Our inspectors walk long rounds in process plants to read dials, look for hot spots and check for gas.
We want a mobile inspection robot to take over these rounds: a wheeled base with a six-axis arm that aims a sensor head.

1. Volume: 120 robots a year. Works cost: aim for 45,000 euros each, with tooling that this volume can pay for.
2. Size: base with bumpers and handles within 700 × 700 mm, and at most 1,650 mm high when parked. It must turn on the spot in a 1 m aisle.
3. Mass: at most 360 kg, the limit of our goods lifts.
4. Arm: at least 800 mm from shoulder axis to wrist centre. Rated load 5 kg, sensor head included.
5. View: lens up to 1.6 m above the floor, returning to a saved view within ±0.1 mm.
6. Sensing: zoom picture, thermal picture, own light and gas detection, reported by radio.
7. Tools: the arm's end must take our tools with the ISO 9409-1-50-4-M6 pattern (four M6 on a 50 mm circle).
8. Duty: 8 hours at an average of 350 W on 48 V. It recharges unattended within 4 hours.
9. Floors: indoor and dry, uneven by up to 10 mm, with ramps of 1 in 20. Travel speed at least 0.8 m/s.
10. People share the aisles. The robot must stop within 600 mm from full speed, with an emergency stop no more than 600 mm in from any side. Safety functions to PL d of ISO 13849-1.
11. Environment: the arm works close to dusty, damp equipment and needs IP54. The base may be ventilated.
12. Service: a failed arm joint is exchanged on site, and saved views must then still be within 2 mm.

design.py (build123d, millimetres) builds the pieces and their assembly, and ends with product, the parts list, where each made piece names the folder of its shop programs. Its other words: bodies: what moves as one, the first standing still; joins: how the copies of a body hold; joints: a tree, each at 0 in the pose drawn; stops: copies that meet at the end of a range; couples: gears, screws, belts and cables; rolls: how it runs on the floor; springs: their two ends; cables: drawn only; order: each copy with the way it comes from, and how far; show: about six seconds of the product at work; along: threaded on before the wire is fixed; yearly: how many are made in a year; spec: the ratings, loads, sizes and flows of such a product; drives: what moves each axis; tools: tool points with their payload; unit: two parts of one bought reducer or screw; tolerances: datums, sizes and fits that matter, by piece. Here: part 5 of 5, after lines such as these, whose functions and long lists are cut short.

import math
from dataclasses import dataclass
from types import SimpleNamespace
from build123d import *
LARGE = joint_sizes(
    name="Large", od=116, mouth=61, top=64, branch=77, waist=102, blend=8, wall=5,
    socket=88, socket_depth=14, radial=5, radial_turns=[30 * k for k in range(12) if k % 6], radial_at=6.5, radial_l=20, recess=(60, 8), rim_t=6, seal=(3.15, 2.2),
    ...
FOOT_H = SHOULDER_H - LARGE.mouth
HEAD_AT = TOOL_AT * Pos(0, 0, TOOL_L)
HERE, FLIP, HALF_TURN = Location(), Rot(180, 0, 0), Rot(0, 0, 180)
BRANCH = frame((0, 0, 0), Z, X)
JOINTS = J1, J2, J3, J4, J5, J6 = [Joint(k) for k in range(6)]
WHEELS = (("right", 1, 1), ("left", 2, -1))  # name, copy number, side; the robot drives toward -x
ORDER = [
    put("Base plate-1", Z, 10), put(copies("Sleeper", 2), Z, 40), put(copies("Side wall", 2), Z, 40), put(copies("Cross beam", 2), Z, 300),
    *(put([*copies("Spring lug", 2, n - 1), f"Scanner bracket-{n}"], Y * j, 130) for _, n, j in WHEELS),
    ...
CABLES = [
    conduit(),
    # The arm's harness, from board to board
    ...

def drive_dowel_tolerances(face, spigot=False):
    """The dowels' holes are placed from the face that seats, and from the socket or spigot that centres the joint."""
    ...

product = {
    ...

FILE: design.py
    # The large gear bears 140 N m on average and 204 at peak. Its motor gives 1.9 N m steadily, which is 142 at the joint, and 157 at 14 A; its brake holds 232.
    # The level arm asks 120 of J2 with 5 kg including the head, and up to 139 with 5 kg on top of it.
    # The small gear is rated 10 and bears 14 on average. After 5 s at rest a joint's brake closes and its current is taken off
    # The wheels are held to 573 degrees a second, which is 0.8 m/s
    "drives": [
        *({"joint": j.name, "by": [j("stator"), j("rotor")], "rated": (140, 10)[j.k // 3], "peak": (157, 28)[j.k // 3], "speed": 180, "brake": True} for j in JOINTS),
        *({"joint": f"{side} wheel", "by": [f"Wheel gearmotor-{n}", f"Gearmotor output-{n}"], "rated": 23, "peak": 50, "speed": 573, "brake": True} for side, n, _ in WHEELS),
    ],
    "tools": [{"on": "Tool flange-1", "at": list(HEAD_AT.position), "payload_kg": 5}],
    "rolls": {"along": [-1, 0, 0], "wheels": [*([f"{side} wheel", f"Drive wheel-{n}"] for side, n, _ in WHEELS), *([f"castor wheel {n}", f"Castor wheel-{n}"] for n in range(1, 5))]},
    "tolerances": {
        "Foot": drive_dowel_tolerances(Pos(0, 0, FOOT_H)), "Large housing": drive_dowel_tolerances(BRANCH * Pos(0, 0, LARGE.branch)), "Elbow": drive_dowel_tolerances(FLIP),
        "Large output flange": drive_dowel_tolerances(Pos(0, 0, -LARGE.mouth) * FLIP, spigot=True),
    },
    "cables": CABLES,
    "order": ORDER,
    "show": [
        {"move": {"roll": 400}, "seconds": 1.5},
        {"move": {"J2": 30, "J3": -55, "J4": 15}, "seconds": 1.5},
        {"move": {"J1": 10, "J5": -20, "J6": 35}, "seconds": 1.2},
        {"move": {"J1": -75, "J4": 35, "J5": 20, "J6": -145}, "seconds": 1.8},
        {"move": {"J1": 0, "J2": 0, "J3": 0, "J4": 0, "J5": 0, "J6": 0}, "seconds": 1.5},
    ],
    "spec": {"grams": 320000, "volts": 48, "watts": 350, "run_hours": 8, "mates": [["Tool flange-1", "PCD 50"]]},
}
